**Rail-mounted tunnel inspection robot**

**Who needs it and why**
- Operators of utility tunnels and switch rooms, who now send people in to look for heat, gas and damage.
- The robot patrols overhead between two tubes and reports what it finds. We supply it with its section of rail.
- Volume: 60 a year.

**What it does**
- Gives colour and thermal pictures, lights its own view and keeps its main view clean between visits.
- Measures gas, and warns people by sound and light.

**Targets**
- Travel: 1 m/s. Stops from full speed within 250 mm on damp tubes.
- Running into the end of the line at full speed does no damage.
- View: all round without an end stop, and from 25° above level to straight down. At least 50°/s round and 15°/s up and down.
- The camera head is rated for a 2 kg sensor set.
- Supply: 25.6 V, 75 W on average, 8 hours on a charge. It recharges without a person.
- Robot mass: 60 kg at most.
- Robot and rail fit a 500 mm wide space. Nothing reaches more than 450 mm below the tube centres, wherever the head points.

**Environment and safety**
- Damp, dusty air; IP65.
- It can't fall or lift off the rail.
- A robot without power can be pushed home by hand.

**Must fit**
- Two straight, level round tubes, 38.1 mm outside diameter, 3 mm wall. Their spacing may wander by 1 mm either way.
- M12 ceiling rods in pairs, 200 mm apart across the tunnel and up to 1.2 m apart along it.

---

**Fitting under the ceiling**

The depth limit shapes the layout. A head that looks straight down swings its lower front corner through an arc, so I have to count the worst angle and not the level pose. My first idea is one box under the tubes with everything in it. The travel motor is 60 mm square, and it would deepen that box by as much. The space between the tubes is empty anyway, so I put the travel drive there, in a carriage 214 mm wide. A shallow body, 360 x 450 x 100 mm, hangs below for battery and electronics, and the head hangs under that.

With the tilt axis 292 mm below the tube centres and the lamps' lower corner sweeping a radius of 153 mm, the lowest point is at 445 mm. The single box would reach 505 mm and miss the 450.

The tubes stand 300 mm apart. At 250 mm there would be 212 mm between them, less than the carriage needs. At 300 mm the hangers are 440 mm wide, and 447 mm with the charging plate. Each tube spans 1,168 mm between hangers. Half the robot's weight in mid-span bends it by 211 N x 1168³ / (48 x 193,000 x 51,300) = 0.7 mm, which the wheels don't notice.

**Grip on a damp tube**

I take 43 kg for the robot, an estimate, and 2 kg for the sensor set. Four polyurethane-tyred wheels of 52 mm stand on the tubes, on two through axles. The rear axle is driven. The head hangs nearer the front axle, so only about 180 N of the weight rests on the rear one. At a friction of 0.3 that brakes with 54 N, and the robot needs over 400 mm to stop.

Driving both axles would also stop it in time, but then no wheel would run free to measure the distance without slip. Instead a sprung lever under each tube presses a roller up against it, right below the drive wheel. The spring gives 9.5 N/mm x 14 mm = 133 N, and the lever's 84 to 60 mm makes that 186 N at the roller. The drive wheels now carry 552 N. Less what braking in reverse takes off the axle, that gives about 140 N on damp tubes, and a stop in 45 / (2 x 140) = 0.16 m. With 2.5 mm worn off the tyres each spring loses 9.5 x 2.5 x 84 / 60 = 33 N and it becomes about 0.19 m. Springs of 100 N would need 0.24 m there, and leave only 10 ms for the response.

The motor is a 200 W servo with an 8 to 1 right-angle gearbox and a toothed belt from 34 to 30 teeth: 0.64 N m x 8 x 0.89 x 30 / 34 / 0.026 m = 155 N, more than the 140 N that damp tyres pass when braking in reverse. Forward they pass over 0.3 x 552 N = 166 N, so there the motor sets the stop: 45 / (2 x 155) = 0.15 m. Its spring brake has a latching hand release that stands up through the hood, so a dead robot can be pushed.

The axles are C45. Their weakest loaded section is the 16.2 mm circlip groove, 79 mm inboard of the wheel's middle: 276 N x 79 mm / 417 mm³ = 52 MPa, reversing. A notch factor of 3 makes that 156 MPa, under the 250 MPa or so that C45 bears in reversed bending.

**Staying on the rail**

Two guide rollers on fixed posts run along the left tube and steer the carriage. The right pair stands on arms that springs press out with 40 N, and follows 1.5 mm either way. Four fixed rollers would jam or rattle as the gauge wanders. Acetal keepers stand 1 mm under the tubes against lifting, and the axles reach over both tubes, so a lost tyre drops the robot by less than 6 mm, onto the wheel's hub.

At each end a magnet opens a limit switch 200 mm before the buffers. If that fails, or worn tyres slide further on damp tubes, two hydraulic buffers with 50 mm of stroke take 22.5 J of motion and up to 10.3 J from the drive. At 80% efficiency that is about 410 N each, or 1.9 g if I leave out the drive's push, to be safe.

**Turning the head**

Turning without an end stop rules out a cable loop, so pan gets an 18-way slip ring inside a hollow spindle on two 6006 bearings. A worm gear motor turns it through 28 and 84 teeth: 1.8 N m x 3 x 0.95 = 5.1 N m. Yoke, head and sensors are about 12 kg at a radius of gyration near 120 mm, so reaching 60°/s in a quarter of a second takes 0.7 N m, plus the seal's drag.

Tilt has ends, so a cable loop in the left drum serves. The right drum holds a second worm motor with 20 and 60 teeth, giving 2.85 N m. I check it with the full 2 kg added 35 mm ahead of the axis: 0.7 N m, plus up to 1.0 N m from the lamps, about 1.3 kg hanging 80 mm below the axis, and up to 0.4 N m from the plungers that stop the head rocking in its gear play. Both worms lock themselves, so neither axis needs a brake.

The yoke is a bent 6061 tube, 15.9 x 2.4 mm, with the cables inside. In a buffer stop each leg carries about 5 kg: 95 N x 128 mm / 300 mm³ = 41 MPa, under half of the 100 MPa or so at which 6061 yields beside a weld.

**Eight hours, and charging alone**

75 W for 8 hours is 600 Wh. A 25.6 V, 30 Ah lithium iron phosphate pack holds 768 Wh, so it still lasts when aged to 80%. Charging contacts would corrode in damp air. I use a wireless pair, with the transmitter on a hanger and a 12 mm gap to the receiver on the body's side.

**Keeping water out**

Body and head are separate sealed rooms. The deck is the body's roof. None of the carriage's screws passes through it: they end in blind threads or in inserts that are shut below. Cables pass in glands and grommets. Shaft seals and O-rings close pan and tilt. The hood over the carriage is only a cover, with vents, so the motor and sensors under it are sealed types. A small motor swings a wiper over the large window and keeps off the thermal one.

**Making 60 a year**

Sixty a year doesn't carry moulds for large pieces. Body and hood are 5052 sheet, laser cut, bent and welded, which asks for constant thickness and straight bends. Deck, drums and motor bracket are milled or turned 6061; spindles and posts are turned 303 stainless; gears are hobbed 42CrMo4. The camera housing is the exception. It has one constant section and must be tight, so it gets its own extrusion die, used for 180 housings over three years. The yoke's mating faces are cut after welding, so weld distortion doesn't reach the bearings.

Motors, cameras, sensors, slip ring, battery, computer, bearings, seals and belt are bought.

**Assembly and service**

Deck and body are built up separately, joined by plugs, and closed with twelve screws. The hood follows, then the battery from below on its hatch, which two turn catches carry while the screws are out. The bare yoke screws to the spindle, and the finished head is raised onto it. The rear lid draws out both cameras and the board together. The pan motor lifts out with only the deck off. The robot rolls on and off over the rail's end. There 43 kg could drop, so a lift must first be locked to the rail.

**Check against the brief**

- Speed 1 m/s: met. The axle's 375 x 34 / 30 = 425 rpm give 1.13 m/s on new tyres (25.5 mm rolling radius). At 2.5 mm of wear equal pulleys would give 0.90 m/s, and these give 0.90 x 34 / 30 = 1.02 m/s. The computer holds the robot to 1 m/s, and corrects the odometer for wear between the two tags on the rail.
- Stop within 250 mm, damp: 160 mm new and 190 mm worn by calculation, before response time. To be tested, as the friction is assumed. Worn tyres leave 60 ms for the response.
- End of line at full speed: 1.9 g by calculation; to be tested.
- View: endless pan, and tilt from 30° up to 90° down; met ahead and to the sides. To the rear the body's far edge sets the length of the yoke's legs: the far corners, 329 mm from the pan axis, lie 322 mm along the view of a camera that sits 65 mm beside it, and need 322 x tan 25° = 150 mm of drop. They have 152 mm; with 114 mm the edge would hide what lies more than about 20° above level. Missed to the rear for now: two antennas hang behind that edge and still cross the picture above about 17°. They must move out of it, and the view must be checked with them in place. 60 and 20°/s are no-load speeds; loaded speeds to be tested.
- 2 kg sensor set: met on torque.
- 25.6 V: met. 8 hours at 75 W: met on capacity; the average draw is to be measured.
- Charging without a person: provided; to be tested.
- 60 kg: 43 kg estimated; to be weighed.
- Width 447 mm: met. Depth 445 mm as drawn: not yet shown with tolerances. Worn tyres make the depth 447.5 mm; to be worked out and measured, as bends and welds eat into the 2.5 mm left.
- IP65: to be tested.
- Can't fall or lift off: met along the rail, by axles and keepers. Missed at its open end until the lift is there.
- Pushed home by hand: the brake latches open, but missed until neither its lever nor the hood can crush a hand; the force is to be tested.
- Tubes, gauge and rods: met. The tubes are 38.1 x 3 mm, the arms follow 1.5 mm where the gauge wanders by 1 mm, and the rods stand 200 mm apart across and 1,168 mm along, under 1.2 m.
- Pictures, lamps, wiper, gas module, buzzer and warning lights: all in the model; how well they work is still to be tried.

The weak spots are my own trade-offs. The robot runs on straight rail only. Gear play is 0.16° in pan and 0.25° in tilt, which will show at full zoom. The brake lever passes under the hangers with less than 6 mm to spare, and the hood with 18 mm. Both can crush a pushing hand, so a yellow mark in the middle of each end wall of the body shows where to push. A mark doesn't close the hood's gap: higher hangers or a guard must keep hands out of it. The lever must also end under the hood, with a pull cable to the body's right side, away from the charging plate. How the cable holds the brake open, and where it leaves the hood, has to be worked out. The thermal window has to be cleaned by hand.

The model that follows has neither the pull cable nor the lift yet, and both hold up its release, as do the hood's gap and the antennas. Next:
1. Work out and draw the brake release, and what keeps hands out from between hood and hangers.
2. Work out and draw the lift, with its lock on the rail.
3. Move the antennas, then check the yoke's view, and its depth with all tolerances.

design.py (build123d, millimetres) builds the pieces and their assembly, and ends with product, the parts list, where each made piece names the folder of its shop programs. Its other words: bodies: what moves as one, the first standing still; joins: how the copies of a body hold; joints: a tree, each at 0 in the pose drawn; stops: copies that meet at the end of a range; couples: gears, screws, belts and cables; springs: their two ends; cables: drawn only; order: each copy with the way it comes from, and how far; show: about six seconds of the product at work; stands: false if it is held, hung or bolted down; mounted: what a wall, door or bench holds; yearly: how many are made in a year; spec: the ratings, loads, sizes and flows of such a product; drives: what moves each axis; tools: tool points with their payload. Part 1 of 5:

FILE: design.py
"""Tunnel inspection robot that hangs between two tubes: travel, pan, tilt and wiper."""
import math
from functools import cache
from itertools import pairwise

from build123d import *


# ---------------------------------------------------------------- standard sizes
PITCH = {2: 0.4, 3: 0.5, 4: 0.7, 5: 0.8, 6: 1, 8: 1.25, 10: 1.5, 12: 1.75}
CORE = {2: 1.6, 3: 2.5, 4: 3.3, 5: 4.2, 6: 5, 8: 6.8, 10: 8.5}
CLEAR = {2: 2.4, 3: 3.4, 4: 4.5, 5: 5.5, 6: 6.6, 8: 9, 10: 11, 12: 13.5}
SUNK = {3: 6.8, 4: 9, 5: 11.3}  # countersinks for ISO 10642
CLINCH_HOLE = {3: 4.2, 4: 5.4, 5: 6.4}
BEARINGS = {6000: (10, 26, 8), 6003: (17, 35, 10), 6006: (30, 55, 13)}  # bore, outside, width
KEY_DEPTH = {3: (1.8, 1.4), 5: (3, 2.3), 6: (3.5, 2.8)}  # DIN 6885: in the shaft, in the hub
CLIPS = {17: (16.2, 1, 1.1), 35: (37, 1.5, 1.6)}  # DIN 471 and 472: groove, ring thickness, groove width
LEAD = 0.5  # lead-in chamfer
SLIP, BOND = 0.03, 0.1  # play of a hub on its shaft, and of a bonded seat
ORING_GROOVE, THIN_GROOVE = (2.7, 1.5), (2.1, 1.15)  # width and depth, for cords of 2 and 1.5
JOURNAL_PRESS = {6000: 0.007, 6003: 0.005, 6006: 0.012}  # k5; m5 on the pan spindle
SEAT_PRESS, STILL_PRESS, PLASTIC_PRESS = 0.024, 0.005, 0.08  # N7; K7 under a load that stands still; more in acetal
SEAT_PLAY = 0.012  # H7, for an outer ring that may slide
DOWEL = (3, 10)  # ISO 2338
DOWEL_SLOT = 1  # the second dowel of a pair stands in a slot that is so much longer than wide
EDGE_BREAK = 0.3  # on cut edges that a hand meets, where the piece isn't tumbled


def corners(dx, dy, x=0, y=0):
    return [(x + i * dx / 2, y + j * dy / 2) for i in (-1, 1) for j in (-1, 1)]


def ring_of(d, count, start=0):
    turns = [math.radians(start + 360 * k / count) for k in range(count)]
    return [(d / 2 * math.cos(a), d / 2 * math.sin(a)) for a in turns]


def both_sides(points):
    return [(side * x, y) for side in (-1, 1) for x, y in points]


# ---------------------------------------------------------------- heights, from the pods' undersides up
POD_D, POD_FLAT, POD_PLATE_T, HEAD_H = 55, 26, 4.76, 108
POD_Z = POD_D / 2
TILT_Z = POD_Z + POD_FLAT + POD_PLATE_T + HEAD_H / 2
BODY_Z = TILT_Z + 152  # the cameras see past the body's far corners at 25 degrees above level
RAIL_Z = BODY_Z + 140

# ---------------------------------------------------------------- rail
RAIL_D, RAIL_WALL, RAIL_X = 38.1, 3, 150
RAIL_FRONT, RAIL_REAR = -920, 1115  # a section of the line
JOINT_LEFT, JOINT_RIGHT = -175, -360  # the joints are staggered
JOINER_D, JOINER_BORE, JOINER_COLLAR, JOINER_SPIGOT = 31.8, 22, 30, 40  # bore and spigots
PLUG_L, PLUG_FLANGE, PLUG_NOSE, PLUG_TAP = 38, 22, (28, 20), 16  # the nose leads the carriage on from 5 mm off
STOP_T, STOP_DROP = 12.7, 56  # the buffers meet the body at its frame
# Two hydraulic shock absorbers take 43 kg at 1 m/s, with the drive still pushing, at 400 N each: under 2 g.
BUFFER_D, BUFFER_PITCH, BUFFER_BODY, BUFFER_STROKE, BUFFER_CAP, BUFFER_L = 20, 1.5, 148, 50, (18, 12), 70
MARK_ANGLE = 45  # tags and magnets lie outboard under the left tube, where no roller runs
RAIL_TAG, TAG_RUN = (12, 50, 1.5), 160
# From 1 m/s the robot stops in 150 mm on dry tubes and 160 to 190 on damp ones, before response time. The magnets hold the limit switch open from 200 mm before the buffers to beyond their full stroke.
LIMIT_RUN, LIMIT_SPARE = 200, 30
MAGNET = (12, LIMIT_RUN + BUFFER_STROKE + LIMIT_SPARE, 1.5)
HANGER_W, HANGER_H, HANGER_L, HANGER_CHAMFER = 440, 122, 125, 38
HANGER_T, HANGER_R = 6.35, 8
HANGER_Y = (-418, 750)
LUG, LUG_X, LUG_PITCH, FOOT_GAP, FOOT_HOLE = (33, HANGER_L, 7.94), 189, 60, 4, 12  # the feet's wide holes set the gauge by 2 mm a side
FOOT_WASHER = (8.4, 21, 4)  # DIN 7349, thick enough to span them
DOCK_PLATE, DOCK_LOW = (100, 175, 4.76), 30
ROD_X, ROD_L, ROD_WASHER = 100, 110, (13, 37, 3)

# ---------------------------------------------------------------- body
BODY_W, BODY_L, BODY_H, BODY_CHAMFER = 360, 450, 100, 25
BODY_TOP, BODY_MID = BODY_Z + BODY_H, BODY_L / 2
BODY_T, BODY_R = 3.04, 4
FLOOR_Z = BODY_Z + BODY_T
CREASE_H, CREASE_ANGLE, WELD_GAP = 45, 8, 0.25
INNER_W, INNER_L = BODY_W - 2 * BODY_T, BODY_L - 2 * BODY_T
DECK_T, GUTTER_W = 9.53, 2.5
WEEP, WEEP_X = (12, 4), 120  # the gutter round the deck drains through two slots in the rear wall
DECK_TAP, INSERT_D, INSERT_PRESS, INSERT_L, INSERT_FLANGE, INSERT_TAP = 7.2, 10, 0.035, 9, (14, 4.5), 10.5
DECK_Z = BODY_TOP - DECK_T
GASKET_T, GASKET_SET, LIMITER_D = 3, 2, 10  # sponge, free and squeezed; the screws clamp through spacers
PAD_T, PAD_SET, PAD_RIM = 1.5, 1, 2  # sponge in the recess of a unit, whose rim stands on the metal
SEAL_T, SEAL_SET = 1, 0.8  # sealing washers
FRAME_T, FRAME_W = 9.53, 20
FRAME_Z = DECK_Z - GASKET_SET - FRAME_T
DECK_SCREWS = both_sides([(167, y) for y in (60, 170, 280, 390)] + [(132, 13), (132, BODY_L - 13)])
STUD_Y, STUD_D, STUD_NECK, STUD_H, STUD_L = (30, 320), 12, 8, 9, 13
STUD_SLOT, STUD_TAP = (1.6, 2), 12
STUD_Z = FRAME_Z + FRAME_T / 2
DOME_X, DOME_Z, DOME_D, DOME_L = 89, BODY_Z + 67, 60, 48
BEACON_AT, BUTTON_AT, VENT_AT, GAS_AT = (110, 32), (128, 64), (49, 60), (-36, 30)
LAMP_HOLE, BUTTON_HOLE, VENT_HOLE, STOP_HOLE = 16.2, 19.2, 12.2, 22.3
BAFFLE_L, BAFFLE_W, BAFFLE_H, BAFFLE_GAP, BAFFLE_MOUTH, BAFFLE_RIB, BAFFLE_PITCH = 72, 22, 11, 7, 42, 4, 56
GAS_MODULE, GAS_SLOT, GAS_SCREWS = (76, 34, 38), (36, 10), both_sides([(BAFFLE_PITCH / 2, 0)])
BAY_Y, BAY_W, BAY_L = 335, 256, 182  # battery opening
HATCH_W, HATCH_L = 296, 218
HATCH_SCREWS = corners(276, 198) + corners(130, 198) + both_sides([(138, 0)])
HATCH_Z = BODY_Z - GASKET_SET - BODY_T
CATCH_AT, CATCH, CATCH_NOTCH = [(144, -50), (-144, 50)], (30, 12, 5.3), (21, 33)
CATCH_DROP, CATCH_RAMP = 7, (2, 30)  # the wing passes 1 mm under the hatch with its gasket free; width and angle of its ramp
CATCH_SCREW, CATCH_SEAT = (6, 12), 1  # ISO 7379, on a washer
BATTERY, BATTERY_SCREWS, BATTERY_POCKET = (250, 176, 85), corners(200, 130), (70, 28, 28)
TRAY_AT, TRAY_W, TRAY_L, TRAY_T = (-107, 152), 92, 148, 2.28
DAMPERS, DAMPER_H = corners(64, 124), 15
TRAY_Z = FLOOR_Z + DAMPER_H
COMPUTER, COMPUTER_SCREWS = (84, 104, 45), corners(60, 80)
CONTACTOR_AT, CONTACTOR, CONTACTOR_SCREWS = (126, 105), (44, 30, 58), both_sides([(13, 0)])
DRIVER_AT, DRIVER, DRIVER_SCREWS = (0, 56), (100, 56, 30), corners(88, 44)
ROUTER_AT, ROUTER, ROUTER_SCREWS = (112, 165), (76, 70, 24), corners(56, 50)
STOP_AT, INLET_AT = (152, 40), (0, 45)  # x and height on the rear wall
PUSH_MARK, PUSH_MARK_H = (100, 36, 0.5), 79  # in the middle of both end walls, clear of lamps, sockets and buffers
RANGER_AT, RANGER = both_sides([(89, 58)]), (40, 20)
ANTENNA_AT, ANTENNA_HOLE, ANTENNA_STUD, WHIP = both_sides([(40, 20)]), 8.2, 10, (9, 80)  # the whips hang below the body, free both ways along the tunnel
CHARGER_AT, CHARGER, CHARGER_SCREWS = (385, 56), (100, 50, 14), corners(80, 28)  # y and height on the left wall
SENSOR, SENSOR_R, SENSOR_SCREWS, SENSOR_TAP = (24, 70, 12), 25.5, [(0, -27), (0, 27)], 8  # tag reader and limit switch, 5 mm from their marks
SENSOR_Y, SENSOR_T, SENSOR_BEND, SENSOR_FOOT = (115, 215), 2.28, 2.5, 10
GROMMET_AT = [(-146, 159), (-146, 171)]
CABLE_HOLE = 6

# ---------------------------------------------------------------- axis board
BOARD_W, BOARD_L, BOARD_T, BOARD_R, BOARD_HOLE = 90, 60, 1.6, 2, 3.2
BOARD_SCREWS = corners(82, 52)
BOARD_AT, BOARD_LIFT, HEAD_BOARD_LIFT = (53, 72), 12, 8
SOCKETS = {"supply": (28.5, 24), "motor a": (15.5, 24), "motor b": (4, 24), "link": (-10, 24), "bus": (-26, 24),
           "lamp a": (-31, -24), "lamp b": (-21, -24), "lamp c": (-11, -24), "encoder a": (5, -24), "encoder b": (25, -24)}

# ---------------------------------------------------------------- carriage
HOOD_W, HOOD_H, HOOD_SIDE, HOOD_TOP = 214, 138, 72, 110
HOOD_T, HOOD_R, HOOD_FOOT, HOOD_PLAY = 2.28, 2.5, 18, 0.8
HOOD_Y = BODY_T + HOOD_PLAY
HOOD_L = BODY_L - 2 * HOOD_Y
CORNER_WINDOW, WINDOW_LAP, PANE_T = [(66, 4), (100, 4), (100, 56)], 3, 2
NAME_PLATE, NAME_CORNER, NAME_H = (56, 23, 1.52), 6, 104
LENS_H, BEZEL_D, BEZEL_BORE, BEZEL_L = 46, 90, 76, 14
LENS_VENT_R, LENS_VENT_W, LENS_VENT_ARC = 49, 4, (-45, 65)  # a curved slot on each side of the bezel: its start and sweep in degrees
BEZEL_SCREWS, BEZEL_TAP, LENS_SCREWS, LENS_TAP = ring_of(83, 4, 45), 7, ring_of(64, 4, 45), 6
LENS_L, LENS_GLASS, LENS_HOLE, GLASS_T = 10, 48, 42, 3
WHEEL_D, WHEEL_W, HUB_D = 52, 26, 40
WHEEL_BASE, TYRE_SQUASH = 230, 0.5
AXLE_Y = (BODY_MID - WHEEL_BASE / 2, BODY_MID + WHEEL_BASE / 2)
AXLE_Z = RAIL_Z + RAIL_D / 2 + WHEEL_D / 2 - TYRE_SQUASH
AXLE_D, AXLE_END, AXLE_KEY, AXLE_KEY_L, AXLE_TAP = 17, 14, 5, 20, 14
AXLE_MIDDLE, MIDDLE_KEY, AXLE_RELIEF = 20, 6, 0.05  # the bearings slide up to their seats, and stop on the middle's shoulders
AXLE_SHOULDER = RAIL_X - WHEEL_W / 2
AXLE_HALF = RAIL_X + WHEEL_W / 2 - LEAD
BLOCK_X, BLOCK_T, BLOCK_W, BLOCK_LIP = 58, 12.7, 48, 30
BLOCK_FOOT, BLOCK_SCREWS = (84, 12), (-34, 34)
RING_D, READER, READER_GAP, READER_PITCH = 41, (12, 26, 8), 0.5, 18  # magnetic encoders
ROLLER_D, ROLLER_H, ROLLER_Y, ROLLER_LIP = 36, 26, 42, 22
ROLLER_WAIST, ROLLER_R, ROLLER_PRESS = 34.4, 40, 0.03  # the rollers bear on the tubes with a shallow groove
ROLLER_X = RAIL_X - RAIL_D / 2 - ROLLER_WAIST / 2 + ROLLER_PRESS
ROLLER_AT = corners(2 * ROLLER_X, BODY_L - 2 * ROLLER_Y, y=BODY_MID)
POST_D, POST_STEP, POST_BORE, POST_TIP = 21, 13, 7, 1  # the wide bore sets the carriage square to the left tube
POST_H = RAIL_Z - ROLLER_H / 2 - BODY_TOP
# The right rollers stand on arms, which springs press out with 40 N; they follow the gauge by 1.5 mm either way.
SWING_X, SWING_L, SWING_W, SWING_TOE, SWING_T, SWING_LIFT = 90, 44, 20, 22, 12.7, 1.5
SWING_BORE, SWING_FLANGE, SWING_STOP, SWING_STOP_HOLE = 12, 18, 5, 10
SWING_PLAY = 0.8  # end play of an arm, whose thickness is the plate's as rolled
SWING_TOP, SWING_MID = SWING_LIFT + SWING_T, SWING_LIFT + SWING_T / 2
SIDE_WIRE, SIDE_D, SIDE_COILS, SIDE_FREE, SIDE_FITTED, SIDE_POCKET = 1.3, 9.6, 10, 35, 26, (10, 5, 10)  # pocket: bore, depth in arm and in lug
SPRING_LUG, SPRING_LUG_SCREWS = (14, 30, 19), [(0, -10), (0, 10)]
ROLLER_NOTCH, AXLE_NOTCH = (40, 58), (23, 102)  # width and height in the hood's sides
COVER_PLAY, HOOD_SCREW_X = 0.4, 118
HOOD_SCREWS = both_sides([(HOOD_SCREW_X, y) for y in (-212, -70, 70, 212)])
KEEPER, KEEPER_Y, KEEPER_PITCH, KEEPER_BORE = (20, 38, 20), 25, 16, (7.5, 6)
RAMP = (8, 3)  # of keepers and pinch levers
KEEPER_AT = corners(2 * RAIL_X - 2, BODY_L - 2 * KEEPER_Y, y=BODY_MID)
# The rollers follow 2.5 mm of wear in the tyres, and lose 10 % of their force a millimetre.
PINCH_D, PINCH_RIM, PINCH_W, PINCH_CORE, PINCH_PIN, PINCH_PLAY = 18, 19, 14, 7, 5, 0.4
PINCH_H = RAIL_Z - RAIL_D / 2 - PINCH_D / 2 - BODY_TOP + ROLLER_PRESS
LEVER_ARM, SPRING_ARM, LEVER_L = 60, 84, 101  # from the pivot
PINCH_SLEEVE, SLEEVE_PLAY = PINCH_W + PINCH_PLAY, 0.2  # length of the roller's inner sleeve, and its end play in the lever
LEVER_WINDOWS = [(0, 37, PINCH_W + PINCH_PLAY), (LEVER_ARM, 25, PINCH_SLEEVE + SLEEVE_PLAY)]  # middle, length and width, for the pivot block and the roller
LEVER_R = 3.3  # the windows' corners
LEVER_W, LEVER_LOW, LEVER_TOP, HEEL_L, HEEL_LOW = 22, 2.5, 17, 22, 0.9
PIVOT_BLOCK, PIVOT_SCREWS, PIVOT_BORE = (30, 17), both_sides([(8.5, 0)]), (7.5, 7)
SPRING_WIRE, SPRING_D, SPRING_COILS, SPRING_FREE, SPRING_FITTED, SPRING_POCKET = 2, 19, 3, 29, 15, 19.5
SPRING_SEAT = (4.3, 14, 2.5)  # centres the spring's foot
MOTOR_TEETH, AXLE_TEETH, BELT_PITCH, BELT_W, BELT_TEETH = 34, 30, 5, 15, 72  # HTD 5M; worn tyres still reach 1 m/s
PULLEY_X, PULLEY_L, PULLEY_FACE = 26, 28, 20
BELT_SPAN = (BELT_TEETH - (MOTOR_TEETH + AXLE_TEETH) / 2) * BELT_PITCH / 2
MOTOR_X, MOTOR_Z = 18, BODY_TOP + 36
BELT_ANGLE = math.asin((AXLE_Z - MOTOR_Z) / BELT_SPAN)
MOTOR_Y = AXLE_Y[1] - BELT_SPAN * math.cos(BELT_ANGLE)
MOTOR_SQUARE, MOTOR_SPIGOT, MOTOR_SHAFT, MOTOR_L = 60, 50, 14, 165  # 60 mm servo flange
MOTOR_SCREWS = ring_of(70, 4, 45)
MOTOR_OFFSET = 40  # from the flange to the motor's axis
BRAKE_AT, BRAKE_LEVER, BRAKE_SWING, BRAKE_SLOT = (118, 35), (8, 79, 4), 10, (24, 6)  # the hand release stands up through the hood
BRACKET_L, BRACKET_H, BRACKET_T, BRACKET_FOOT = 104, 76.2, 6.35, 38.1  # stock angle
BRACKET_SLOTS, BRACKET_TRAVEL = both_sides([(42, 30)]), 6
GLAND_X, GLAND_Y = 38, (108, 134, 156, 178)  # one M16 and three M12
GLAND_SIZES, GLAND_PITCH = (16, 12, 12, 12), 1.5

# ---------------------------------------------------------------- pan stage
PAN_Y = 160
PAN_HOLE, PAN_SPIGOT, PAN_FOOT, PAN_FOOT_H, PAN_BARREL, PAN_H, PAN_LIP = 70.5, 70, 104, 10, 74, 44, 49
PAN_SEAL = (40, 62, 7)
PAN_LOWER = 9  # the lower bearing, above the body's underside
PAN_ORING = (76, 2)
PAN_FOOT_SCREWS, PAN_TOP_SCREWS, PAN_TAP = ring_of(92, 6, 30), ring_of(64.5, 4, 45), 9
PAN_DOWELS, PAN_DOWEL_IN, PAN_DOWEL_HOLE, PAN_SPACER_D = ring_of(64.5, 2, 90), 5.5, 7.5, 36
PAN_TOP = BODY_Z + PAN_H
PAN_MODULE, PAN_TEETH, PAN_PINION_TEETH = 1, 84, 28
PAN_BACKLASH = 0.06  # off each gear's teeth: 0.16 degrees in all, which the centres use up only 0.15 mm closer
PAN_CENTRES = PAN_MODULE * (PAN_TEETH + PAN_PINION_TEETH) / 2
PAN_GEAR_HUB, PAN_GEAR_H, PAN_FACE, PAN_KEY, PAN_KEY_L = 38, 16, 10, 6, 12
PAN_RING_D, PAN_RING_H, PAN_RING_SEAT = 64, 10, 1
PINION_HUB, PINION_H, PINION_FACE, PINION_LIFT, PINION_SCREW = 20, 16, 8, 2, 5
SPINDLE_Z, SPINDLE_FLANGE, SPINDLE_FLANGE_H, SPINDLE_PILOT = BODY_Z - 9, 58, 7, (20, 2)
SPINDLE_H, SPINDLE_BORE, SPINDLE_ROOM, SPINDLE_LIP = 78, 15, 17.5, 1
SOCKET_L, PLUG_SINK, PLUG_TIP, SOCKET_SCREW = 18, 4.5, (12, 10), 17  # the head's connector mates as the saddle goes on
SADDLE_DOWEL, SADDLE_DOWEL_OUT = (0, 24), 4
ROTOR_AT, ROTOR_STUB = 48, (10, 8)
SPINDLE_PITCH, SPINDLE_RELIEF = 1.5, (27.6, 3.15)
SPINDLE_SCREWS = ring_of(48, 4, 45)
SPINDLE_NUT = PAN_TOP + PAN_GEAR_H - SPINDLE_Z
PAN_PLATE_T, PAN_PLATE_HOLE, FORK_X, FORK_W, FORK_PLAY = 4.76, 50, (36.5, 96), 82, 0.2
# The motor's carrier slides in the plate's fork, 0.75 mm either way on its screws, which stand outside the large gear.
CARRIER_X, CARRIER_W, CARRIER_T, CARRIER_TONGUE, CARRIER_CHANNEL = (37.5, 98), 80, 9.5, 58, 50
CARRIER_SCREWS, CARRIER_HOLE, CARRIER_WASHER = corners(40, 70, x=66), 5.5, (4.3, 9, 0.8)
SPACERS, SPACER_L = [(-52, -15), (-52, 15), (16, 49)], 22
BRIDGE_DOWELS, BRIDGE_DOWEL = [(-53, 0), (4, 46.5)], (4, 30)
BRIDGE_T = 3.04
BRIDGE_Z = PAN_TOP + PAN_PLATE_T + SPACER_L
SLIP_D, SLIP_HOLE, SLIP_SCREWS = 15.6, 18, ring_of(25, 3)
# worm gear motors: gearbox, shaft to its end, motor can, shaft (diameter, length, over the flat), bush, hole pitches, thread and its depth
PAN_MOTOR = dict(box=(58, 40, 33), end=18, can=(31.5, 52), shaft=(8, 15, 7), bush=13, holes=(48, 30), screw=4, deep=6)
TILT_MOTOR = dict(box=(46, 32, 25), end=14.5, can=(24.4, 31), shaft=(6, 14, 5.5), bush=10, holes=(33, 18), screw=3, deep=5)

# ---------------------------------------------------------------- yoke
SADDLE_W, SADDLE_FRONT, SADDLE_REAR, SADDLE_T, SADDLE_H, SADDLE_WEB = 164, 29, 42, 9, 30, 12
SADDLE_NOTCH_X, SADDLE_NOTCH, SADDLE_RIB, RIB_BLEND = 32, (12, 18), (14, 4), 3.2
SADDLE_ORING = (28, 2)
ARCH_D, ARCH_WALL, ARCH_R, ARCH_X, ARCH_Z = 15.875, 2.4, 32, 131, TILT_Z + 128
ARCH_END, ARCH_HOLE = 32, 10  # from the tilt axis to a leg's end; the cables' way in
# Each drum is screwed to a lug on a leg. The lugs are faced and tapped after welding, from the saddle's pilot, so that the errors of bend and weld
# stay in the play round their other faces, which sealant fills.
LEG_LUG, LEG_FROM, LEG_CORNER, LEG_LEAD, LEG_PLAY = (19, 40, 21.5), 30.5, 5, 1, 1
LEG_SCREWS, LEG_TAP = [(36.5, -12.5), (36.5, 12.5)], 10  # from the tilt axis
DRUM_X, DRUM_D, DRUM_L, NECK_D, NECK_L = 113.5, 110, 45.5, 80, 5
DRUM_POCKET, DRUM_FLOOR, DRUM_LIP, DRUM_SEAT = 88, 30.5, 30, 15.5
TILT_SEAL = (20, 35, 7)
TILT_SHIM = (25, 34.8, 0.5)  # DIN 988: two locate the right bearing; the left one has none, and floats by as much either way
LEG_BORE, WIRE_R, WIRE_WAY, WIRE_WINDOW = 16.1, 26.5, 12, 13
MOUNT_SCREWS, MOUNT_TAP, CAP_SCREWS, DRUM_TAP = ring_of(76, 4, 45), 10, ring_of(100, 4, 45), 8
CAP_D, CAP_L, CAP_FLANGE, CAP_EDGE = 90, 34, 3.5, 2
CAP_WALL, CAP_END, CAP_ORING = 2, 3, (90, 1.5)
TYPE_PLATE, TYPE_FROM, TYPE_RISE = (40, 25, 0.46), 6, 45  # degrees round the left cap, length, thickness
# A plunger in each drum drags on a ring on the head with 0.2 N m, so that the head doesn't rock in the play of its gears.
DRAG_R, DRAG_RING, PLUNGER, PLUNGER_OUT = 28, (50, 62, 1), (8, 22, 3.5), 0.7
DRUM_PLUG, DRUM_PLUG_AT = (16, 12, 16), [(27, 15), (8, 32), (8, -32)]
MOUNT_H, MOUNT_T, MOUNT_BORE, MOUNT_RELIEF = 16.5, 3.5, 66, 11
MOUNT_SET, MOUNT_HOLE = 0.4, 4.8  # the mount slides so far either way in its pocket and on its screws
TILT_MODULE, TILT_TEETH, TILT_PINION_TEETH = 0.6, 60, 20
TILT_BACKLASH = 0.04  # off each gear's teeth: 0.25 degrees in all, which the centres use up only 0.1 mm closer
TILT_CENTRES = TILT_MODULE * (TILT_TEETH + TILT_PINION_TEETH) / 2
TILT_HUB, TILT_GEAR_H, TILT_FACE, TILT_PINION_H, TILT_KEY, TILT_KEY_L = 22.5, 15, 8, 9, 3, 10
SHAFT_FLANGE, SHAFT_FLANGE_H, SHAFT_BORE, SHAFT_TIP = 42, 5, 9, 2.5
SHAFT_SCREWS = ring_of(32, 4, 45)
GEAR_X = DRUM_X + DRUM_SEAT + BEARINGS[6003][2]

# ---------------------------------------------------------------- head
HEAD_W, HEAD_FRONT, HEAD_EDGE = 224, 88, 3
HEAD_REAR, HEAD_WALL, HEAD_FACE, HEAD_CORNER = 46, 5, 7, 15
HEAD_L, HEAD_MID = HEAD_FRONT + HEAD_REAR, (HEAD_REAR - HEAD_FRONT) / 2
HEAD_LIP, REBATE_R, END_T, END_SINK, END_PLAY, END_TAP = 2, 5, 6.35, 0.85, 0.3, 11
END_X = HEAD_W / 2 - END_SINK - END_T
END_SCREWS = corners(HEAD_L - 18, HEAD_H - 18, x=HEAD_MID)
FACE_Y = PAN_Y - HEAD_FRONT
WINDOW_X = 65
ZOOM_CELL, THERMAL_CELL = (68, 52, 46), (43, 35, 30)  # outside, pane, clear opening
CELL_L = 5
LID, LID_OPENING, LID_LAND, LID_ORING = (204, HEAD_H, 9.53), (184, 80, 8), 3, (165, 2)
LID_SCREWS, LID_TAP, LID_BLIND = corners(168, 97) + corners(56, 97), 8, 6
SHELF_T, SHELF_R, SHELF_W, SHELF_REACH, SHELF_DROP, SHELF_TOP = 3.04, 4, 38, 116, 33, -12
SHELF_SCREWS, CAMERA_SCREWS = both_sides([(11, -20)]), (24, 40)
WIPER_AT, WIPER_LEAN = (20, -37), 14  # the pivot, from the tilt axis
WIPER_L, WIPER_TAIL, WIPER_W, WIPER_T, WIPER_LIFT = 28, 18, 20, 8, 3
WIPER_SHAFT, WIPER_BOSS, WIPER_SCREWS = 4, 12, both_sides([(8.5, 0)])
WIPER_BUSH, WIPER_CAN, WIPER_WAY = 26, 22, 22.5
WIPER_BORE, WIPER_SWEEP, WIPER_PIN, WIPER_PIN_R, WIPER_PIN_OUT, WIPER_SLOT = 6, 90, (2.5, 10), 9, 5, (2.7, 3)
# A leaf spring carries the blade across the window, and presses it on with 0.85 N.
SPINE_W, SPINE_T, SPINE_BEND, SPINE_X, SPINE_CRANK, SPINE_FREE = 4, 0.46, 2, (8, 24, 34, 82), 0.7, 3
BLADE_L, BLADE_BACK, BLADE_LIP, BLADE_FROM, BLADE_PRESS = 46, 1, (0.6, 6), 35, 0.1
POD_L, POD_PITCH, POD_AHEAD, POD_EDGE, POD_MOUTH, POD_EYE = 92, 73, 18, 4, 36, (24, 4, 3)
POD_BORE, POD_LIP, POD_FLAT_L = 47, 3, 66
POD_PLUG, POD_STEM, POD_STEM_L, POD_GROOVE, POD_ORING = 35, 26, 39, (43.9, 2.65, 29), (44, 2)
POD_RELIEF, POD_RELIEF_L, POD_CONE = 49, 23, 4  # the O-ring passes the screws' holes 0.5 mm clear, and a cone of 14 degrees then squeezes it
POD_SCREWS, POD_WIRE, LED_SCREWS = (6, 18), 52, [(0, -9), (0, 9)]  # from the pod's rear end
POD_TAP, LED_TAP, POD_PLAY, POD_HOLLOW = 11, 8, 0.1, (16, 56)
POD_PLATE, POD_PLATE_SCREWS = (186, 62, POD_PLATE_T), corners(POD_PITCH, 40, y=-31)
POD_REAR = FACE_Y - POD_AHEAD + POD_L
POD_X = (-POD_PITCH, 0, POD_PITCH)


# ================================================================ sketches and cutters
LOW = (Align.CENTER, Align.CENTER, Align.MIN)
HIGH = (Align.CENTER, Align.CENTER, Align.MAX)
UP, DOWN, RIGHT, LEFT, BACK, AHEAD = (0, 0, 1), (0, 0, -1), (1, 0, 0), (-1, 0, 0), (0, 1, 0), (0, -1, 0)


def at(x, y, z, way=UP, x_way=None):
    """A place whose z axis points along way."""
    return Location(Plane((x, y, z), x_dir=x_way or (BACK if way[0] else RIGHT), z_dir=way))


def level(points, z, way=UP):
    return [at(x, y, z, way) for x, y in points]


def moved(points, to):
    return [(x + to[0], y + to[1]) for x, y in points]


def half_section(*corner_list):
    """Half the section of a round piece. Corners are (diameter, z) or (diameter, z, chamfer)."""
    spots, points = [Vector(c[0] / 2, c[1]) for c in corner_list], []
    for k, (corner, p) in enumerate(zip(corner_list, spots)):
        neighbours = (spots[k - 1], spots[(k + 1) % len(spots)])
        points += [p + (q - p).normalized() * corner[2] for q in neighbours] if len(corner) > 2 else [p]
    with BuildSketch(Plane.XZ) as section:
        Polygon(*points, align=None)
    return section.sketch


def bent_strip(line, t, r):
    """The section of a bent sheet: one skin follows line, and the metal lies to the left of it."""
    line = [Vector(p) for p in line]
    ways = [(b - a).normalized() for a, b in pairwise(line)]
    left = [Vector(-w.Y, w.X) for w in ways]
    mitres = [left[0], *((m + n) / (1 + m.dot(n)) for m, n in pairwise(left)), left[-1]]
    skin = [p + m * t for p, m in zip(line, mitres)]
    with BuildSketch() as strip:
        Polygon(*line, *skin[::-1], align=None)
        for p, q, (u, v) in zip(line[1:], skin[1:], pairwise(ways)):
            outer, inner = (p, q) if u.cross(v).Z > 0 else (q, p)
            fillet(strip.vertices().sort_by_distance(outer)[0], r + t)
            fillet(strip.vertices().sort_by_distance(inner)[0], r)
    return strip.sketch


def tap_drill_depth(size, depth):
    return depth + 2.5 * PITCH[size]


@cache
def blind_thread(size, depth):
    """A tapped blind hole along -z, with the tap drill's run-out and point."""
    floor = -tap_drill_depth(size, depth)
    with BuildPart() as hole:
        revolve(half_section((0, 0), (0, floor - 0.3 * CORE[size]), (CORE[size], floor), (CORE[size], -depth), (size, -depth), (size, 0)), Axis.Z)
    return hole.part


def flat_drill_depth(size, depth):
    return depth + 1.6 * PITCH[size]


@cache
def flat_thread(size, depth):
    """A tapped blind hole along -z, drilled flat so that a thin floor stays shut."""
    floor = -flat_drill_depth(size, depth)
    with BuildPart() as hole:
        revolve(half_section((0, 0), (0, floor), (CORE[size], floor), (CORE[size], -depth), (size, -depth), (size, 0)), Axis.Z)
    return hole.part


@cache
def keyway(size, length, depth):
    """A round-ended slot along x, from z = 0 upward."""
    with BuildPart() as slot:
        with BuildSketch():
            SlotOverall(length, size)
        extrude(amount=depth)
    return slot.part


def key_seat(shaft_d, size, z):
    """Where a key lies on a shaft along z: on the +x side, on the keyway's floor."""
    return at(shaft_d / 2 - KEY_DEPTH[size][0], 0, z, RIGHT, UP)


def fits(number, press=SEAT_PRESS):
    """The journal, the seat and the width for a bearing."""
    bore, outside, width = BEARINGS[number]
    return bore + JOURNAL_PRESS[number], outside - press, width


def keyed_bore(d, size):
    with BuildSketch() as bore:
        Circle(d / 2)
        Rectangle(d / 2 + KEY_DEPTH[size][1], size, align=(Align.MIN, Align.CENTER))
    return bore.sketch


def dowel_slot(dowels, d):
    """Takes the second of two dowels. It points at the first, and so clocks its piece however their distance scatters."""
    (x0, y0), (x1, y1) = dowels
    with BuildSketch() as slot:
        with Locations((x1, y1)):
            SlotCenterToCenter(DOWEL_SLOT, d + SLIP, rotation=math.degrees(math.atan2(y1 - y0, x1 - x0)))
    return slot.sketch


def gear_outline(module, teeth, backlash):
    """Involute teeth of 20 degrees, the first on +x."""
    pitch_r, pressure = module * teeth / 2, math.radians(20)
    base, root, tip = pitch_r * math.cos(pressure), pitch_r - 1.25 * module, pitch_r + module
    involute = lambda r: math.tan(a := math.acos(min(base / r, 1))) - a
    half = lambda r: (math.pi * module / 2 - backlash) / (2 * pitch_r) + involute(pitch_r) - involute(r)
    spot = lambda r, a: (r * math.cos(a), r * math.sin(a))
    start, step = max(base, root), 2 * math.pi / teeth
    radii = (start, (2 * start + tip) / 3, tip)
    with BuildSketch() as gear:
        with BuildLine():
            for a in (k * step for k in range(teeth)):
                for side in (-1, 1):
                    ThreePointArc(*[spot(r, a + side * half(r)) for r in radii])
                    if start > root:
                        Line(spot(root, a + side * half(root)), spot(start, a + side * half(start)))
                ThreePointArc(spot(tip, a - half(tip)), spot(tip, a), spot(tip, a + half(tip)))
                ThreePointArc(spot(root, a + half(root)), spot(root, a + step / 2), spot(root, a + step - half(root)))
        make_face()
    return gear.sketch


def ring_groove(ring, groove):
    """The plan of an O-ring's groove."""
    with BuildSketch() as plan:
        Circle((sum(ring) + groove[0]) / 2)
        Circle((sum(ring) - groove[0]) / 2, mode=Mode.SUBTRACT)
    return plan.sketch


def motor_holes(motor, x=0):
    """The four fixing holes of a worm gear motor whose shaft stands at x and whose can points to -x."""
    return corners(*motor["holes"], x=x + motor["end"] - motor["box"][0] / 2)


def reader_holes(ring_d):
    """The two screws of an encoder reader that lies on the -x side of its ring."""
    return [(-ring_d / 2 - READER_GAP - READER[0] / 2 - 1, side * READER_PITCH / 2) for side in (-1, 1)]


# ================================================================ rail
RAIL_SPANS = {"front left": (RAIL_FRONT + PLUG_FLANGE, JOINT_LEFT - JOINER_COLLAR / 2), "rear left": (JOINT_LEFT + JOINER_COLLAR / 2, RAIL_REAR - PLUG_FLANGE),
              "front right": (RAIL_FRONT + PLUG_FLANGE, JOINT_RIGHT - JOINER_COLLAR / 2), "rear right": (JOINT_RIGHT + JOINER_COLLAR / 2, RAIL_REAR - PLUG_FLANGE)}


def rail_tube(span):
    with BuildPart() as tube:
        with BuildSketch():
            Circle(RAIL_D / 2)
            Circle(RAIL_D / 2 - RAIL_WALL, mode=Mode.SUBTRACT)
        extrude(amount=RAIL_SPANS[span][1] - RAIL_SPANS[span][0])
    return tube.part


def make_rail_front_left():
    return rail_tube("front left")


def make_rail_rear_left():
    return rail_tube("rear left")


def make_rail_front_right():
    return rail_tube("front right")


def make_rail_rear_right():
    return rail_tube("rear right")


def make_rail_joiner():
    collar, end = JOINER_COLLAR / 2, JOINER_COLLAR / 2 + JOINER_SPIGOT
    with BuildPart() as joiner:
        revolve(half_section((JOINER_BORE, -end), (JOINER_D, -end, 1), (JOINER_D, -collar), (RAIL_D, -collar), (RAIL_D, collar),
                             (JOINER_D, collar), (JOINER_D, end, 1), (JOINER_BORE, end)), Axis.Z)
    return joiner.part


def make_rail_plug():
    with BuildPart() as plug:
        revolve(half_section((0, 0), (PLUG_NOSE[0], 0), (RAIL_D, PLUG_NOSE[1]), (RAIL_D, PLUG_FLANGE), (JOINER_D, PLUG_FLANGE), (JOINER_D, PLUG_L, 1), (0, PLUG_L)), Axis.Z)
        with Locations(at(0, 0, 0, DOWN)):
            add(blind_thread(10, PLUG_TAP), mode=Mode.SUBTRACT)
    return plug.part


def make_end_stop():
    with BuildPart() as stop:
        with BuildSketch():
            with Locations((0, -STOP_DROP / 2)):
                RectangleRounded(RAIL_D, RAIL_D + STOP_DROP, RAIL_D / 2 - 2)
        extrude(amount=STOP_T)
        Hole(CLEAR[10] / 2)
        with Locations((0, -STOP_DROP)):
            Hole(BUFFER_D / 2)
    return stop.part


HANGER_HALF = [(RAIL_X + RAIL_D / 2 + FOOT_GAP, -HANGER_T / 2), (HANGER_W / 2, -HANGER_T / 2), (HANGER_W / 2, HANGER_H - HANGER_CHAMFER), (HANGER_W / 2 - HANGER_CHAMFER, HANGER_H)]
HANGER_LINE = HANGER_HALF + [(-x, z) for x, z in HANGER_HALF[::-1]]
FOOT_BOLTS = corners(2 * LUG_X, LUG_PITCH)
LUG_EDGE = RAIL_X + math.sqrt(RAIL_D**2 - HANGER_T**2) / 2
LUG_TAPS = [(LUG_X - LUG_EDGE, side * LUG_PITCH / 2) for side in (-1, 1)]


def make_hanger():
    with BuildPart() as hanger:
        with BuildSketch(Plane.XZ):
            add(bent_strip(HANGER_LINE, HANGER_T, HANGER_R))
        extrude(amount=HANGER_L / 2, both=True)
        with Locations(level(both_sides([(ROD_X, 0)]), HANGER_H)):
            Hole(CLEAR[12] / 2, HANGER_T)
        with Locations(level(FOOT_BOLTS, HANGER_T / 2)):
            Hole(FOOT_HOLE / 2, HANGER_T)
    return hanger.part


def make_rail_lug():
    """Welded to the tube along x = 0; it lies on a hanger's foot."""
    with BuildPart() as lug:
        Box(*LUG, align=(Align.MIN, Align.CENTER, Align.MIN))
        with Locations(LUG_TAPS):
            Hole(8 / 2)
    return lug.part


def make_dock_plate():
    """Hangs from the rear hanger's leg, and holds the charge transmitter 12 mm from the robot's receiver."""
    with BuildPart() as plate:
        with BuildSketch():
            with Locations((0, -DOCK_LOW)):
                RectangleRounded(*DOCK_PLATE[:2], 8, align=(Align.CENTER, Align.MIN))
        extrude(amount=DOCK_PLATE[2])
        with Locations(CHARGER_SCREWS):
            Hole(CLEAR[4] / 2)
    return plate.part


# ================================================================ body
BODY_LINE = [(-BODY_W / 2, BODY_H), (-BODY_W / 2, BODY_CHAMFER), (BODY_CHAMFER - BODY_W / 2, 0),
             (BODY_W / 2 - BODY_CHAMFER, 0), (BODY_W / 2, BODY_CHAMFER), (BODY_W / 2, BODY_H)]
CREASE_SLOPE = math.tan(math.radians(CREASE_ANGLE))
FRONT_LINE = [(0, BODY_H), (0, CREASE_H), ((CREASE_H + BODY_T) * CREASE_SLOPE, -BODY_T)]
HATCH_NUTS = moved(HATCH_SCREWS + CATCH_AT, (0, BAY_Y))


def body_outline():
    with BuildSketch() as outline:
        Polygon(*BODY_LINE, align=None)
        fillet(outline.vertices().sort_by(Axis.Y)[:4], BODY_R + BODY_T)
    return outline.sketch


def make_body_shell():
    knee = CREASE_H + WELD_GAP / CREASE_SLOPE
    with BuildPart() as shell:
        with BuildSketch(Plane.XZ.offset(-BODY_T)):
            add(bent_strip(BODY_LINE, BODY_T, BODY_R))
        extrude(amount=-INNER_L)
        with BuildSketch(Plane.YZ):  # the front edge follows the crease
            Polygon((0, 0), (BODY_T + knee * CREASE_SLOPE, 0), (BODY_T, knee), (0, knee), align=None)
        extrude(amount=BODY_W, both=True, mode=Mode.SUBTRACT)
        with BuildSketch():
            with Locations((0, BAY_Y)):
                RectangleRounded(BAY_W, BAY_L, 6)
            with Locations(GAS_AT):
                SlotOverall(*GAS_SLOT)
            for d, spots in ((PAN_HOLE, [(0, PAN_Y)]), (LAMP_HOLE, [BEACON_AT]), (BUTTON_HOLE, [BUTTON_AT]), (VENT_HOLE, [VENT_AT]),
                             (CLEAR[5], moved(PAN_FOOT_SCREWS, (0, PAN_Y))), (CLINCH_HOLE[5], HATCH_NUTS),
                             (CLINCH_HOLE[3], moved(BOARD_SCREWS, BOARD_AT)), (CLEAR[4], moved(DAMPERS, TRAY_AT)),
                             (CLEAR[4], moved(CONTACTOR_SCREWS, CONTACTOR_AT)), (CLEAR[4], moved(GAS_SCREWS, GAS_AT))):
                with Locations(spots):
                    Circle(d / 2)
        extrude(amount=BODY_T, mode=Mode.SUBTRACT)
        with Locations([at(0, y, STUD_Z - BODY_Z, RIGHT) for y in STUD_Y]):
            Hole(CLEAR[5] / 2)
        with Locations(at(-BODY_W / 2, *CHARGER_AT, LEFT)):
            Hole(CABLE_HOLE / 2, BODY_T)
            with Locations(CHARGER_SCREWS):
                Hole(CLEAR[4] / 2, BODY_T)
    return shell.part


def make_body_front():
    with BuildPart() as front:
        with BuildSketch(Plane.YZ):
            add(bent_strip(FRONT_LINE, BODY_T, BODY_R))
        extrude(amount=BODY_W / 2, both=True)
        with BuildSketch(Plane.XZ):
            add(body_outline())
        extrude(amount=-BODY_CHAMFER, mode=Mode.INTERSECT)
        with Locations([at(side * DOME_X, 0, DOME_Z - BODY_Z, AHEAD) for side in (-1, 1)]):
            Hole(LAMP_HOLE / 2)
    return front.part


def make_body_rear():
    with BuildPart() as rear:
        extrude(body_outline(), BODY_T)
        for d, spots in ((STOP_HOLE, [STOP_AT]), (LAMP_HOLE, [*RANGER_AT, INLET_AT]), (ANTENNA_HOLE, ANTENNA_AT)):
            with Locations(spots):
                Hole(d / 2)
        with BuildSketch():  # weep slots, level with the frame
            with Locations(both_sides([(WEEP_X, FRAME_Z + FRAME_T - BODY_Z)])):
                RectangleRounded(*WEEP, 1, align=(Align.CENTER, Align.MIN))
        extrude(amount=BODY_T, mode=Mode.SUBTRACT)
    return rear.part


def make_body_frame():
    with BuildPart() as frame:
        with BuildSketch():
            with Locations((0, BODY_MID)):
                Rectangle(INNER_W, INNER_L)
                RectangleRounded(INNER_W - 2 * FRAME_W, INNER_L - 2 * FRAME_W, 10, mode=Mode.SUBTRACT)
        extrude(amount=FRAME_T)
        with Locations(DECK_SCREWS):
            Hole(6 / 2)
        with Locations([at(side * INNER_W / 2, y, FRAME_T / 2, (side, 0, 0)) for side in (-1, 1) for y in STUD_Y]):
            add(blind_thread(5, STUD_TAP), mode=Mode.SUBTRACT)
    return frame.part


def make_deck_gasket():
    with BuildPart() as gasket:
        with BuildSketch():
            with Locations((0, BODY_MID)):
                RectangleRounded(INNER_W - 2 * GUTTER_W, INNER_L - 2 * GUTTER_W, 2)
                RectangleRounded(INNER_W - 2 * FRAME_W, INNER_L - 2 * FRAME_W, 10, mode=Mode.SUBTRACT)
        extrude(amount=GASKET_T)
        with Locations(DECK_SCREWS):
            Hole(LIMITER_D / 2)
    return gasket.part


def hatch_outline():
    with BuildSketch() as outline:
        RectangleRounded(HATCH_W, HATCH_L, 10)
        with Locations([(math.copysign(HATCH_W / 2, x), y) for x, y in CATCH_AT]):
            RectangleRounded(*CATCH_NOTCH, 3, mode=Mode.SUBTRACT)
    return outline.sketch


def make_battery_hatch():
    with BuildPart() as hatch:
        extrude(hatch_outline(), BODY_T)
        with Locations(HATCH_SCREWS + BATTERY_SCREWS):
            Hole(CLEAR[5] / 2)
    return hatch.part


def make_hatch_catch():
    """Carries hatch and pack while their screws are out; a quarter turn lets the hatch's notch pass. The hatch lies on z = 0."""
    (length, width, high), (ramp, slope) = CATCH, CATCH_RAMP
    with BuildPart() as catch:
        with BuildSketch():
            SlotOverall(length, width)
        extrude(amount=high)
        seat = catch.faces().sort_by(Axis.Z)[0]
        chamfer(seat.edges(), ramp, angle=slope, reference=seat)
        Hole((CATCH_SCREW[0] + 0.1) / 2)
    return catch.part


def make_hatch_gasket():
    with BuildPart() as gasket:
        with BuildSketch():
            add(hatch_outline())
            RectangleRounded(BAY_W, BAY_L, 6, mode=Mode.SUBTRACT)
        extrude(amount=GASKET_T)
        with Locations(HATCH_SCREWS):
            Hole(LIMITER_D / 2)
    return gasket.part

def make_computer_tray():
    with BuildPart() as tray:
        with BuildSketch():
            RectangleRounded(TRAY_W, TRAY_L, 6)
            with GridLocations(0, 22, 1, 3):  # air reaches the computer's underside
                SlotOverall(44, 10, mode=Mode.SUBTRACT)
        extrude(amount=TRAY_T)
        with Locations(DAMPERS + COMPUTER_SCREWS):
            Hole(CLEAR[4] / 2)
    return tray.part


def make_gas_baffle():
    """Keeps splashes out of the gas intake; air passes between its two feet, on both sides of a rib."""
    with BuildPart() as baffle:
        with BuildSketch():
            SlotOverall(BAFFLE_L, BAFFLE_W)
        extrude(amount=-BAFFLE_H)
        with Locations(both_sides([((BAFFLE_MOUTH + BAFFLE_RIB) / 4, 0)])):
            Box((BAFFLE_MOUTH - BAFFLE_RIB) / 2, BAFFLE_W, BAFFLE_GAP, align=HIGH, mode=Mode.SUBTRACT)
        with Locations(level(GAS_SCREWS, -BAFFLE_H, DOWN)):
            CounterSinkHole(CLEAR[4] / 2, SUNK[4] / 2, counter_sink_angle=90)
    return baffle.part


def pad_outline(size, corner, play=0):
    with BuildSketch() as outline:
        RectangleRounded(size[0] - 2 * (PAD_RIM + play), size[1] - 2 * (PAD_RIM + play), corner)
    return outline.sketch


def make_gas_gasket():
    with BuildPart() as gasket:
        with BuildSketch():
            add(pad_outline(GAS_MODULE, 2, LEAD))
            SlotOverall(*GAS_SLOT, mode=Mode.SUBTRACT)
        extrude(amount=PAD_T)
        with Locations(GAS_SCREWS):
            Hole(CLEAR[4] / 2)
    return gasket.part


def make_charger_gasket():
    with BuildPart() as gasket:
        extrude(pad_outline(CHARGER, 6, LEAD), PAD_T)
        Hole(CABLE_HOLE / 2)
        with Locations(CHARGER_SCREWS):
            Hole(CLEAR[4] / 2)
    return gasket.part


def make_lifting_stud():
    with BuildPart() as stud:
        revolve(half_section((0, -STUD_L), (5, -STUD_L, 0.6), (5, 0), (STUD_NECK, 0), (STUD_NECK, STUD_H - 4), (STUD_D, STUD_H - 4), (STUD_D, STUD_H, 1), (0, STUD_H)), Axis.Z)
        with Locations((0, 0, STUD_H)):  # screwdriver slot
            Box(STUD_D, *STUD_SLOT, align=HIGH, mode=Mode.SUBTRACT)
    return stud.part


def make_axis_board():
    with BuildPart() as board:
        with BuildSketch():
            RectangleRounded(BOARD_W, BOARD_L, BOARD_R)
        extrude(amount=BOARD_T)
        with Locations(BOARD_SCREWS):
            Hole(BOARD_HOLE / 2)
    return board.part


# ================================================================ carriage
BLOCK_BOLTS = both_sides([(BLOCK_X + BLOCK_T / 2, axle + y) for axle in AXLE_Y for y in BLOCK_SCREWS])
BRACKET_BOLTS = [(MOTOR_X + z, MOTOR_Y + x) for x, z in BRACKET_SLOTS]
KEEPER_BOLTS = [(x, y + side * KEEPER_PITCH / 2) for x, y in KEEPER_AT for side in (-1, 1)]
COVER_BOLTS = both_sides([(HOOD_SCREW_X, y) for y in AXLE_Y])
PIVOT_BOLTS = both_sides([(RAIL_X, AXLE_Y[1] - LEVER_ARM + x) for x, _ in PIVOT_SCREWS])
SPRING_AT = both_sides([(RAIL_X, AXLE_Y[1] - LEVER_ARM + SPRING_ARM)])
SWING_AT = [(SWING_X, ROLLER_Y + SWING_L), (SWING_X, BODY_L - ROLLER_Y - SWING_L)]
SWING_ROLLER, SWING_STOP_AT = (ROLLER_X - SWING_X, -SWING_L), [(SWING_X + SWING_STOP, y) for _, y in ROLLER_AT[2:]]
SIDE_SEAT = SWING_X - SWING_W / 2 + SIDE_POCKET[1] - SIDE_FITTED
SPRING_LUG_AT = [(SIDE_SEAT + SIDE_POCKET[2] - SPRING_LUG[0] / 2, y) for _, y in ROLLER_AT[2:]]
SPRING_LUG_BOLTS = [spot for lug in SPRING_LUG_AT for spot in moved(SPRING_LUG_SCREWS, lug)]
SENSOR_BOLTS = [spot for y in SENSOR_Y for spot in moved(SENSOR_SCREWS, (-RAIL_X, y))]
DECK_TAPS = moved(HOOD_SCREWS, (0, BODY_MID)) + COVER_BOLTS + KEEPER_BOLTS + PIVOT_BOLTS + SPRING_LUG_BOLTS + SENSOR_BOLTS + SWING_STOP_AT + SPRING_AT
INSERT_AT = BRACKET_BOLTS + BLOCK_BOLTS + ROLLER_AT[:2] + SWING_AT
DECK_HOLES = {CLEAR[6]: DECK_SCREWS, CLEAR[4]: moved(DRIVER_SCREWS, DRIVER_AT) + moved(ROUTER_SCREWS, ROUTER_AT), CABLE_HOLE: GROMMET_AT}
HOOD_LINE = [(HOOD_W / 2, 0), (HOOD_W / 2, HOOD_SIDE), (HOOD_TOP / 2, HOOD_H), (-HOOD_TOP / 2, HOOD_H), (-HOOD_W / 2, HOOD_SIDE), (-HOOD_W / 2, 0)]
HOOD_STRIP = [(HOOD_W / 2 + HOOD_FOOT, HOOD_T), (HOOD_W / 2, HOOD_T), *HOOD_LINE[1:-1], (-HOOD_W / 2, HOOD_T), (-HOOD_W / 2 - HOOD_FOOT, HOOD_T)]
AXLE_H = AXLE_Z - BODY_TOP
ODOMETER_SCREWS = [(y, AXLE_H + x) for x, y in reader_holes(RING_D)]
AXLE_KEYS = ((AXLE_END, AXLE_KEY, -RAIL_X), (AXLE_END, AXLE_KEY, RAIL_X), (AXLE_MIDDLE, MIDDLE_KEY, PULLEY_X + PULLEY_L / 2))  # diameter, key and place
AXLE_CLIP = BLOCK_X + BLOCK_T
AXLE_SEAT = AXLE_CLIP - BEARINGS[6003][2]
BRAKE_PIVOT = (MOTOR_X - MOTOR_OFFSET, MOTOR_Y - BRAKE_AT[0], MOTOR_Z + BRAKE_AT[1])
MARK_SIN, MARK_COS = math.sin(math.radians(MARK_ANGLE)), math.cos(math.radians(MARK_ANGLE))
SENSOR_BACK = SENSOR_R + SENSOR[2] + SENSOR_T
SENSOR_SEAT = Vector(SENSOR_BACK * MARK_SIN, RAIL_Z - BODY_TOP - SENSOR_BACK * MARK_COS)
SENSOR_LINE = [(-SENSOR_FOOT, 0), (SENSOR_SEAT.X - SENSOR_SEAT.Y * MARK_COS / MARK_SIN, 0), SENSOR_SEAT + Vector(MARK_COS, MARK_SIN) * SENSOR[0] / 2]


def make_deck():
    with BuildPart() as deck:
        with BuildSketch():
            with Locations((0, BODY_MID)):
                RectangleRounded(INNER_W - 2 * GUTTER_W, INNER_L - 2 * GUTTER_W, 2)
        extrude(amount=DECK_T)
        for d, spots in (*DECK_HOLES.items(), (INSERT_D, INSERT_AT)):
            with Locations(spots):
                Hole(d / 2)
        for d, y in zip(GLAND_SIZES, GLAND_Y):
            with Locations((GLAND_X, y)):
                Hole(d / 2)
        with Locations(level(DECK_TAPS, DECK_T)):
            add(flat_thread(4, DECK_TAP), mode=Mode.SUBTRACT)
    return deck.part


def make_deck_insert():
    """Pressed in from below with retaining compound; its screw draws the flange against the deck's underside, z = 0."""
    shank, (flange, flange_h) = INSERT_D + INSERT_PRESS, INSERT_FLANGE
    with BuildPart() as insert:
        revolve(half_section((0, -flange_h), (flange, -flange_h, LEAD), (flange, 0), (shank, 0), (shank, INSERT_L, LEAD), (0, INSERT_L)), Axis.Z)
        with Locations((0, 0, INSERT_L)):
            add(flat_thread(6, INSERT_TAP), mode=Mode.SUBTRACT)
    return insert.part


def make_bearing_block():
    """Screwed down from above, so that an axle lifts out whole and the belt passes over its wheel."""
    _, seat, width = fits(6003, STILL_PRESS)
    with BuildPart() as block:
        with BuildSketch() as outline:
            Rectangle(*BLOCK_FOOT, align=(Align.CENTER, Align.MIN))
            Rectangle(BLOCK_W, AXLE_H, align=(Align.CENTER, Align.MIN))
            with Locations((0, AXLE_H)):
                Circle(BLOCK_W / 2)
            fillet(outline.vertices().group_by(Axis.Y)[1], 3)
        extrude(amount=BLOCK_T)
        with Locations((0, AXLE_H, BLOCK_T)):
            CounterBoreHole(BLOCK_LIP / 2, seat / 2, width)
            Cone(seat / 2, seat / 2 + LEAD, LEAD, align=HIGH, mode=Mode.SUBTRACT)
        with Locations(ODOMETER_SCREWS):
            Hole(3 / 2)
        with Locations([at(x, 0, BLOCK_T / 2, AHEAD) for x in BLOCK_SCREWS]):
            Hole(CLEAR[6] / 2, BLOCK_FOOT[1])
    return block.part


def make_axle():
    groove, _, width = CLIPS[AXLE_D]
    journal, relief = fits(6003)[0], AXLE_D - AXLE_RELIEF
    right = [(AXLE_MIDDLE - SLIP, AXLE_SEAT, 0.3), (journal, AXLE_SEAT), (journal, AXLE_CLIP), (groove, AXLE_CLIP), (groove, AXLE_CLIP + width), (relief, AXLE_CLIP + width),
             (relief, AXLE_SHOULDER, LEAD), (AXLE_END - SLIP, AXLE_SHOULDER), (AXLE_END - SLIP, AXLE_HALF, LEAD), (0, AXLE_HALF)]
    with BuildPart() as axle:
        revolve(half_section(*[(d, -z, *rest) for d, z, *rest in right[::-1]], *right), Axis.Z)
        with Locations(at(0, 0, AXLE_HALF), at(0, 0, -AXLE_HALF, DOWN)):
            add(blind_thread(5, AXLE_TAP), mode=Mode.SUBTRACT)
            Cone(2.1, 3.1, 1.7, align=HIGH, mode=Mode.SUBTRACT)  # centre hole
        for d, key, z in AXLE_KEYS:
            with Locations(key_seat(d, key, z)):
                add(keyway(key, AXLE_KEY_L, key), mode=Mode.SUBTRACT)
    return axle.part


def make_wheel_hub():
    with BuildPart() as hub:
        revolve(half_section((AXLE_END, -WHEEL_W / 2, LEAD), (HUB_D, -WHEEL_W / 2), (HUB_D, WHEEL_W / 2), (AXLE_END, WHEEL_W / 2, LEAD)), Axis.Z)
        extrude(keyed_bore(AXLE_END, AXLE_KEY), WHEEL_W, both=True, mode=Mode.SUBTRACT)
    return hub.part


def make_tyre():
    with BuildPart() as tyre:
        Cylinder(WHEEL_D / 2, WHEEL_W)
        fillet(tyre.edges().filter_by(GeomType.CIRCLE), 3)
        Hole(HUB_D / 2)
    return tyre.part


def make_guide_roller():
    _, seat, width = fits(6000, PLASTIC_PRESS)
    with BuildPart() as roller:
        revolve(half_section((seat, 0, LEAD), (ROLLER_D, 0, 2), (ROLLER_D, ROLLER_H, 2), (seat, ROLLER_H, LEAD), (seat, ROLLER_H - width),
                             (ROLLER_LIP, ROLLER_H - width), (ROLLER_LIP, width), (seat, width)), Axis.Z)
        with BuildSketch(Plane.XZ):
            with Locations((ROLLER_WAIST / 2 + ROLLER_R, ROLLER_H / 2)):
                Circle(ROLLER_R)
        revolve(axis=Axis.Z, mode=Mode.SUBTRACT)
    return roller.part


def roller_post(high):
    journal, top = fits(6000)[0], high + ROLLER_H + POST_TIP
    with BuildPart() as post:
        revolve(half_section((POST_BORE, 0), (POST_D, 0, LEAD), (POST_D, high - 2, LEAD), (POST_STEP, high - 2), (POST_STEP, high), (journal, high),
                             (journal, top, 0.3), (POST_BORE, top)), Axis.Z)
    return post.part


def make_roller_post():
    return roller_post(POST_H)


def make_arm_post():
    return roller_post(POST_H - SWING_TOP)


def make_roller_arm():
    """Turns about z, and serves at both ends, turned over. The head of a screw in its wide hole ends its swing."""
    inner, outer, toe = -SWING_W / 2, SWING_ROLLER[0] + SWING_TOE / 2, (SWING_TOE / 2 - SWING_L, -SWING_TOE / 2 - SWING_L)
    with BuildPart() as arm:
        with BuildSketch() as outline:
            Polygon((inner, toe[1]), (outer, toe[1]), (outer, toe[0]), (-inner, toe[0]), (-inner, SWING_TOE / 2), (inner, SWING_TOE / 2), align=None)
            fillet(outline.vertices(), 4)
        extrude(amount=SWING_T / 2, both=True)
        for d, spot in ((SWING_BORE, (0, 0)), (6, SWING_ROLLER), (SWING_STOP_HOLE, (SWING_STOP, -SWING_L))):
            with Locations(spot):
                Hole(d / 2)
        with Locations(at(inner, -SWING_L, 0, LEFT)):
            Hole(SIDE_POCKET[0] / 2, SIDE_POCKET[1])
    return arm.part
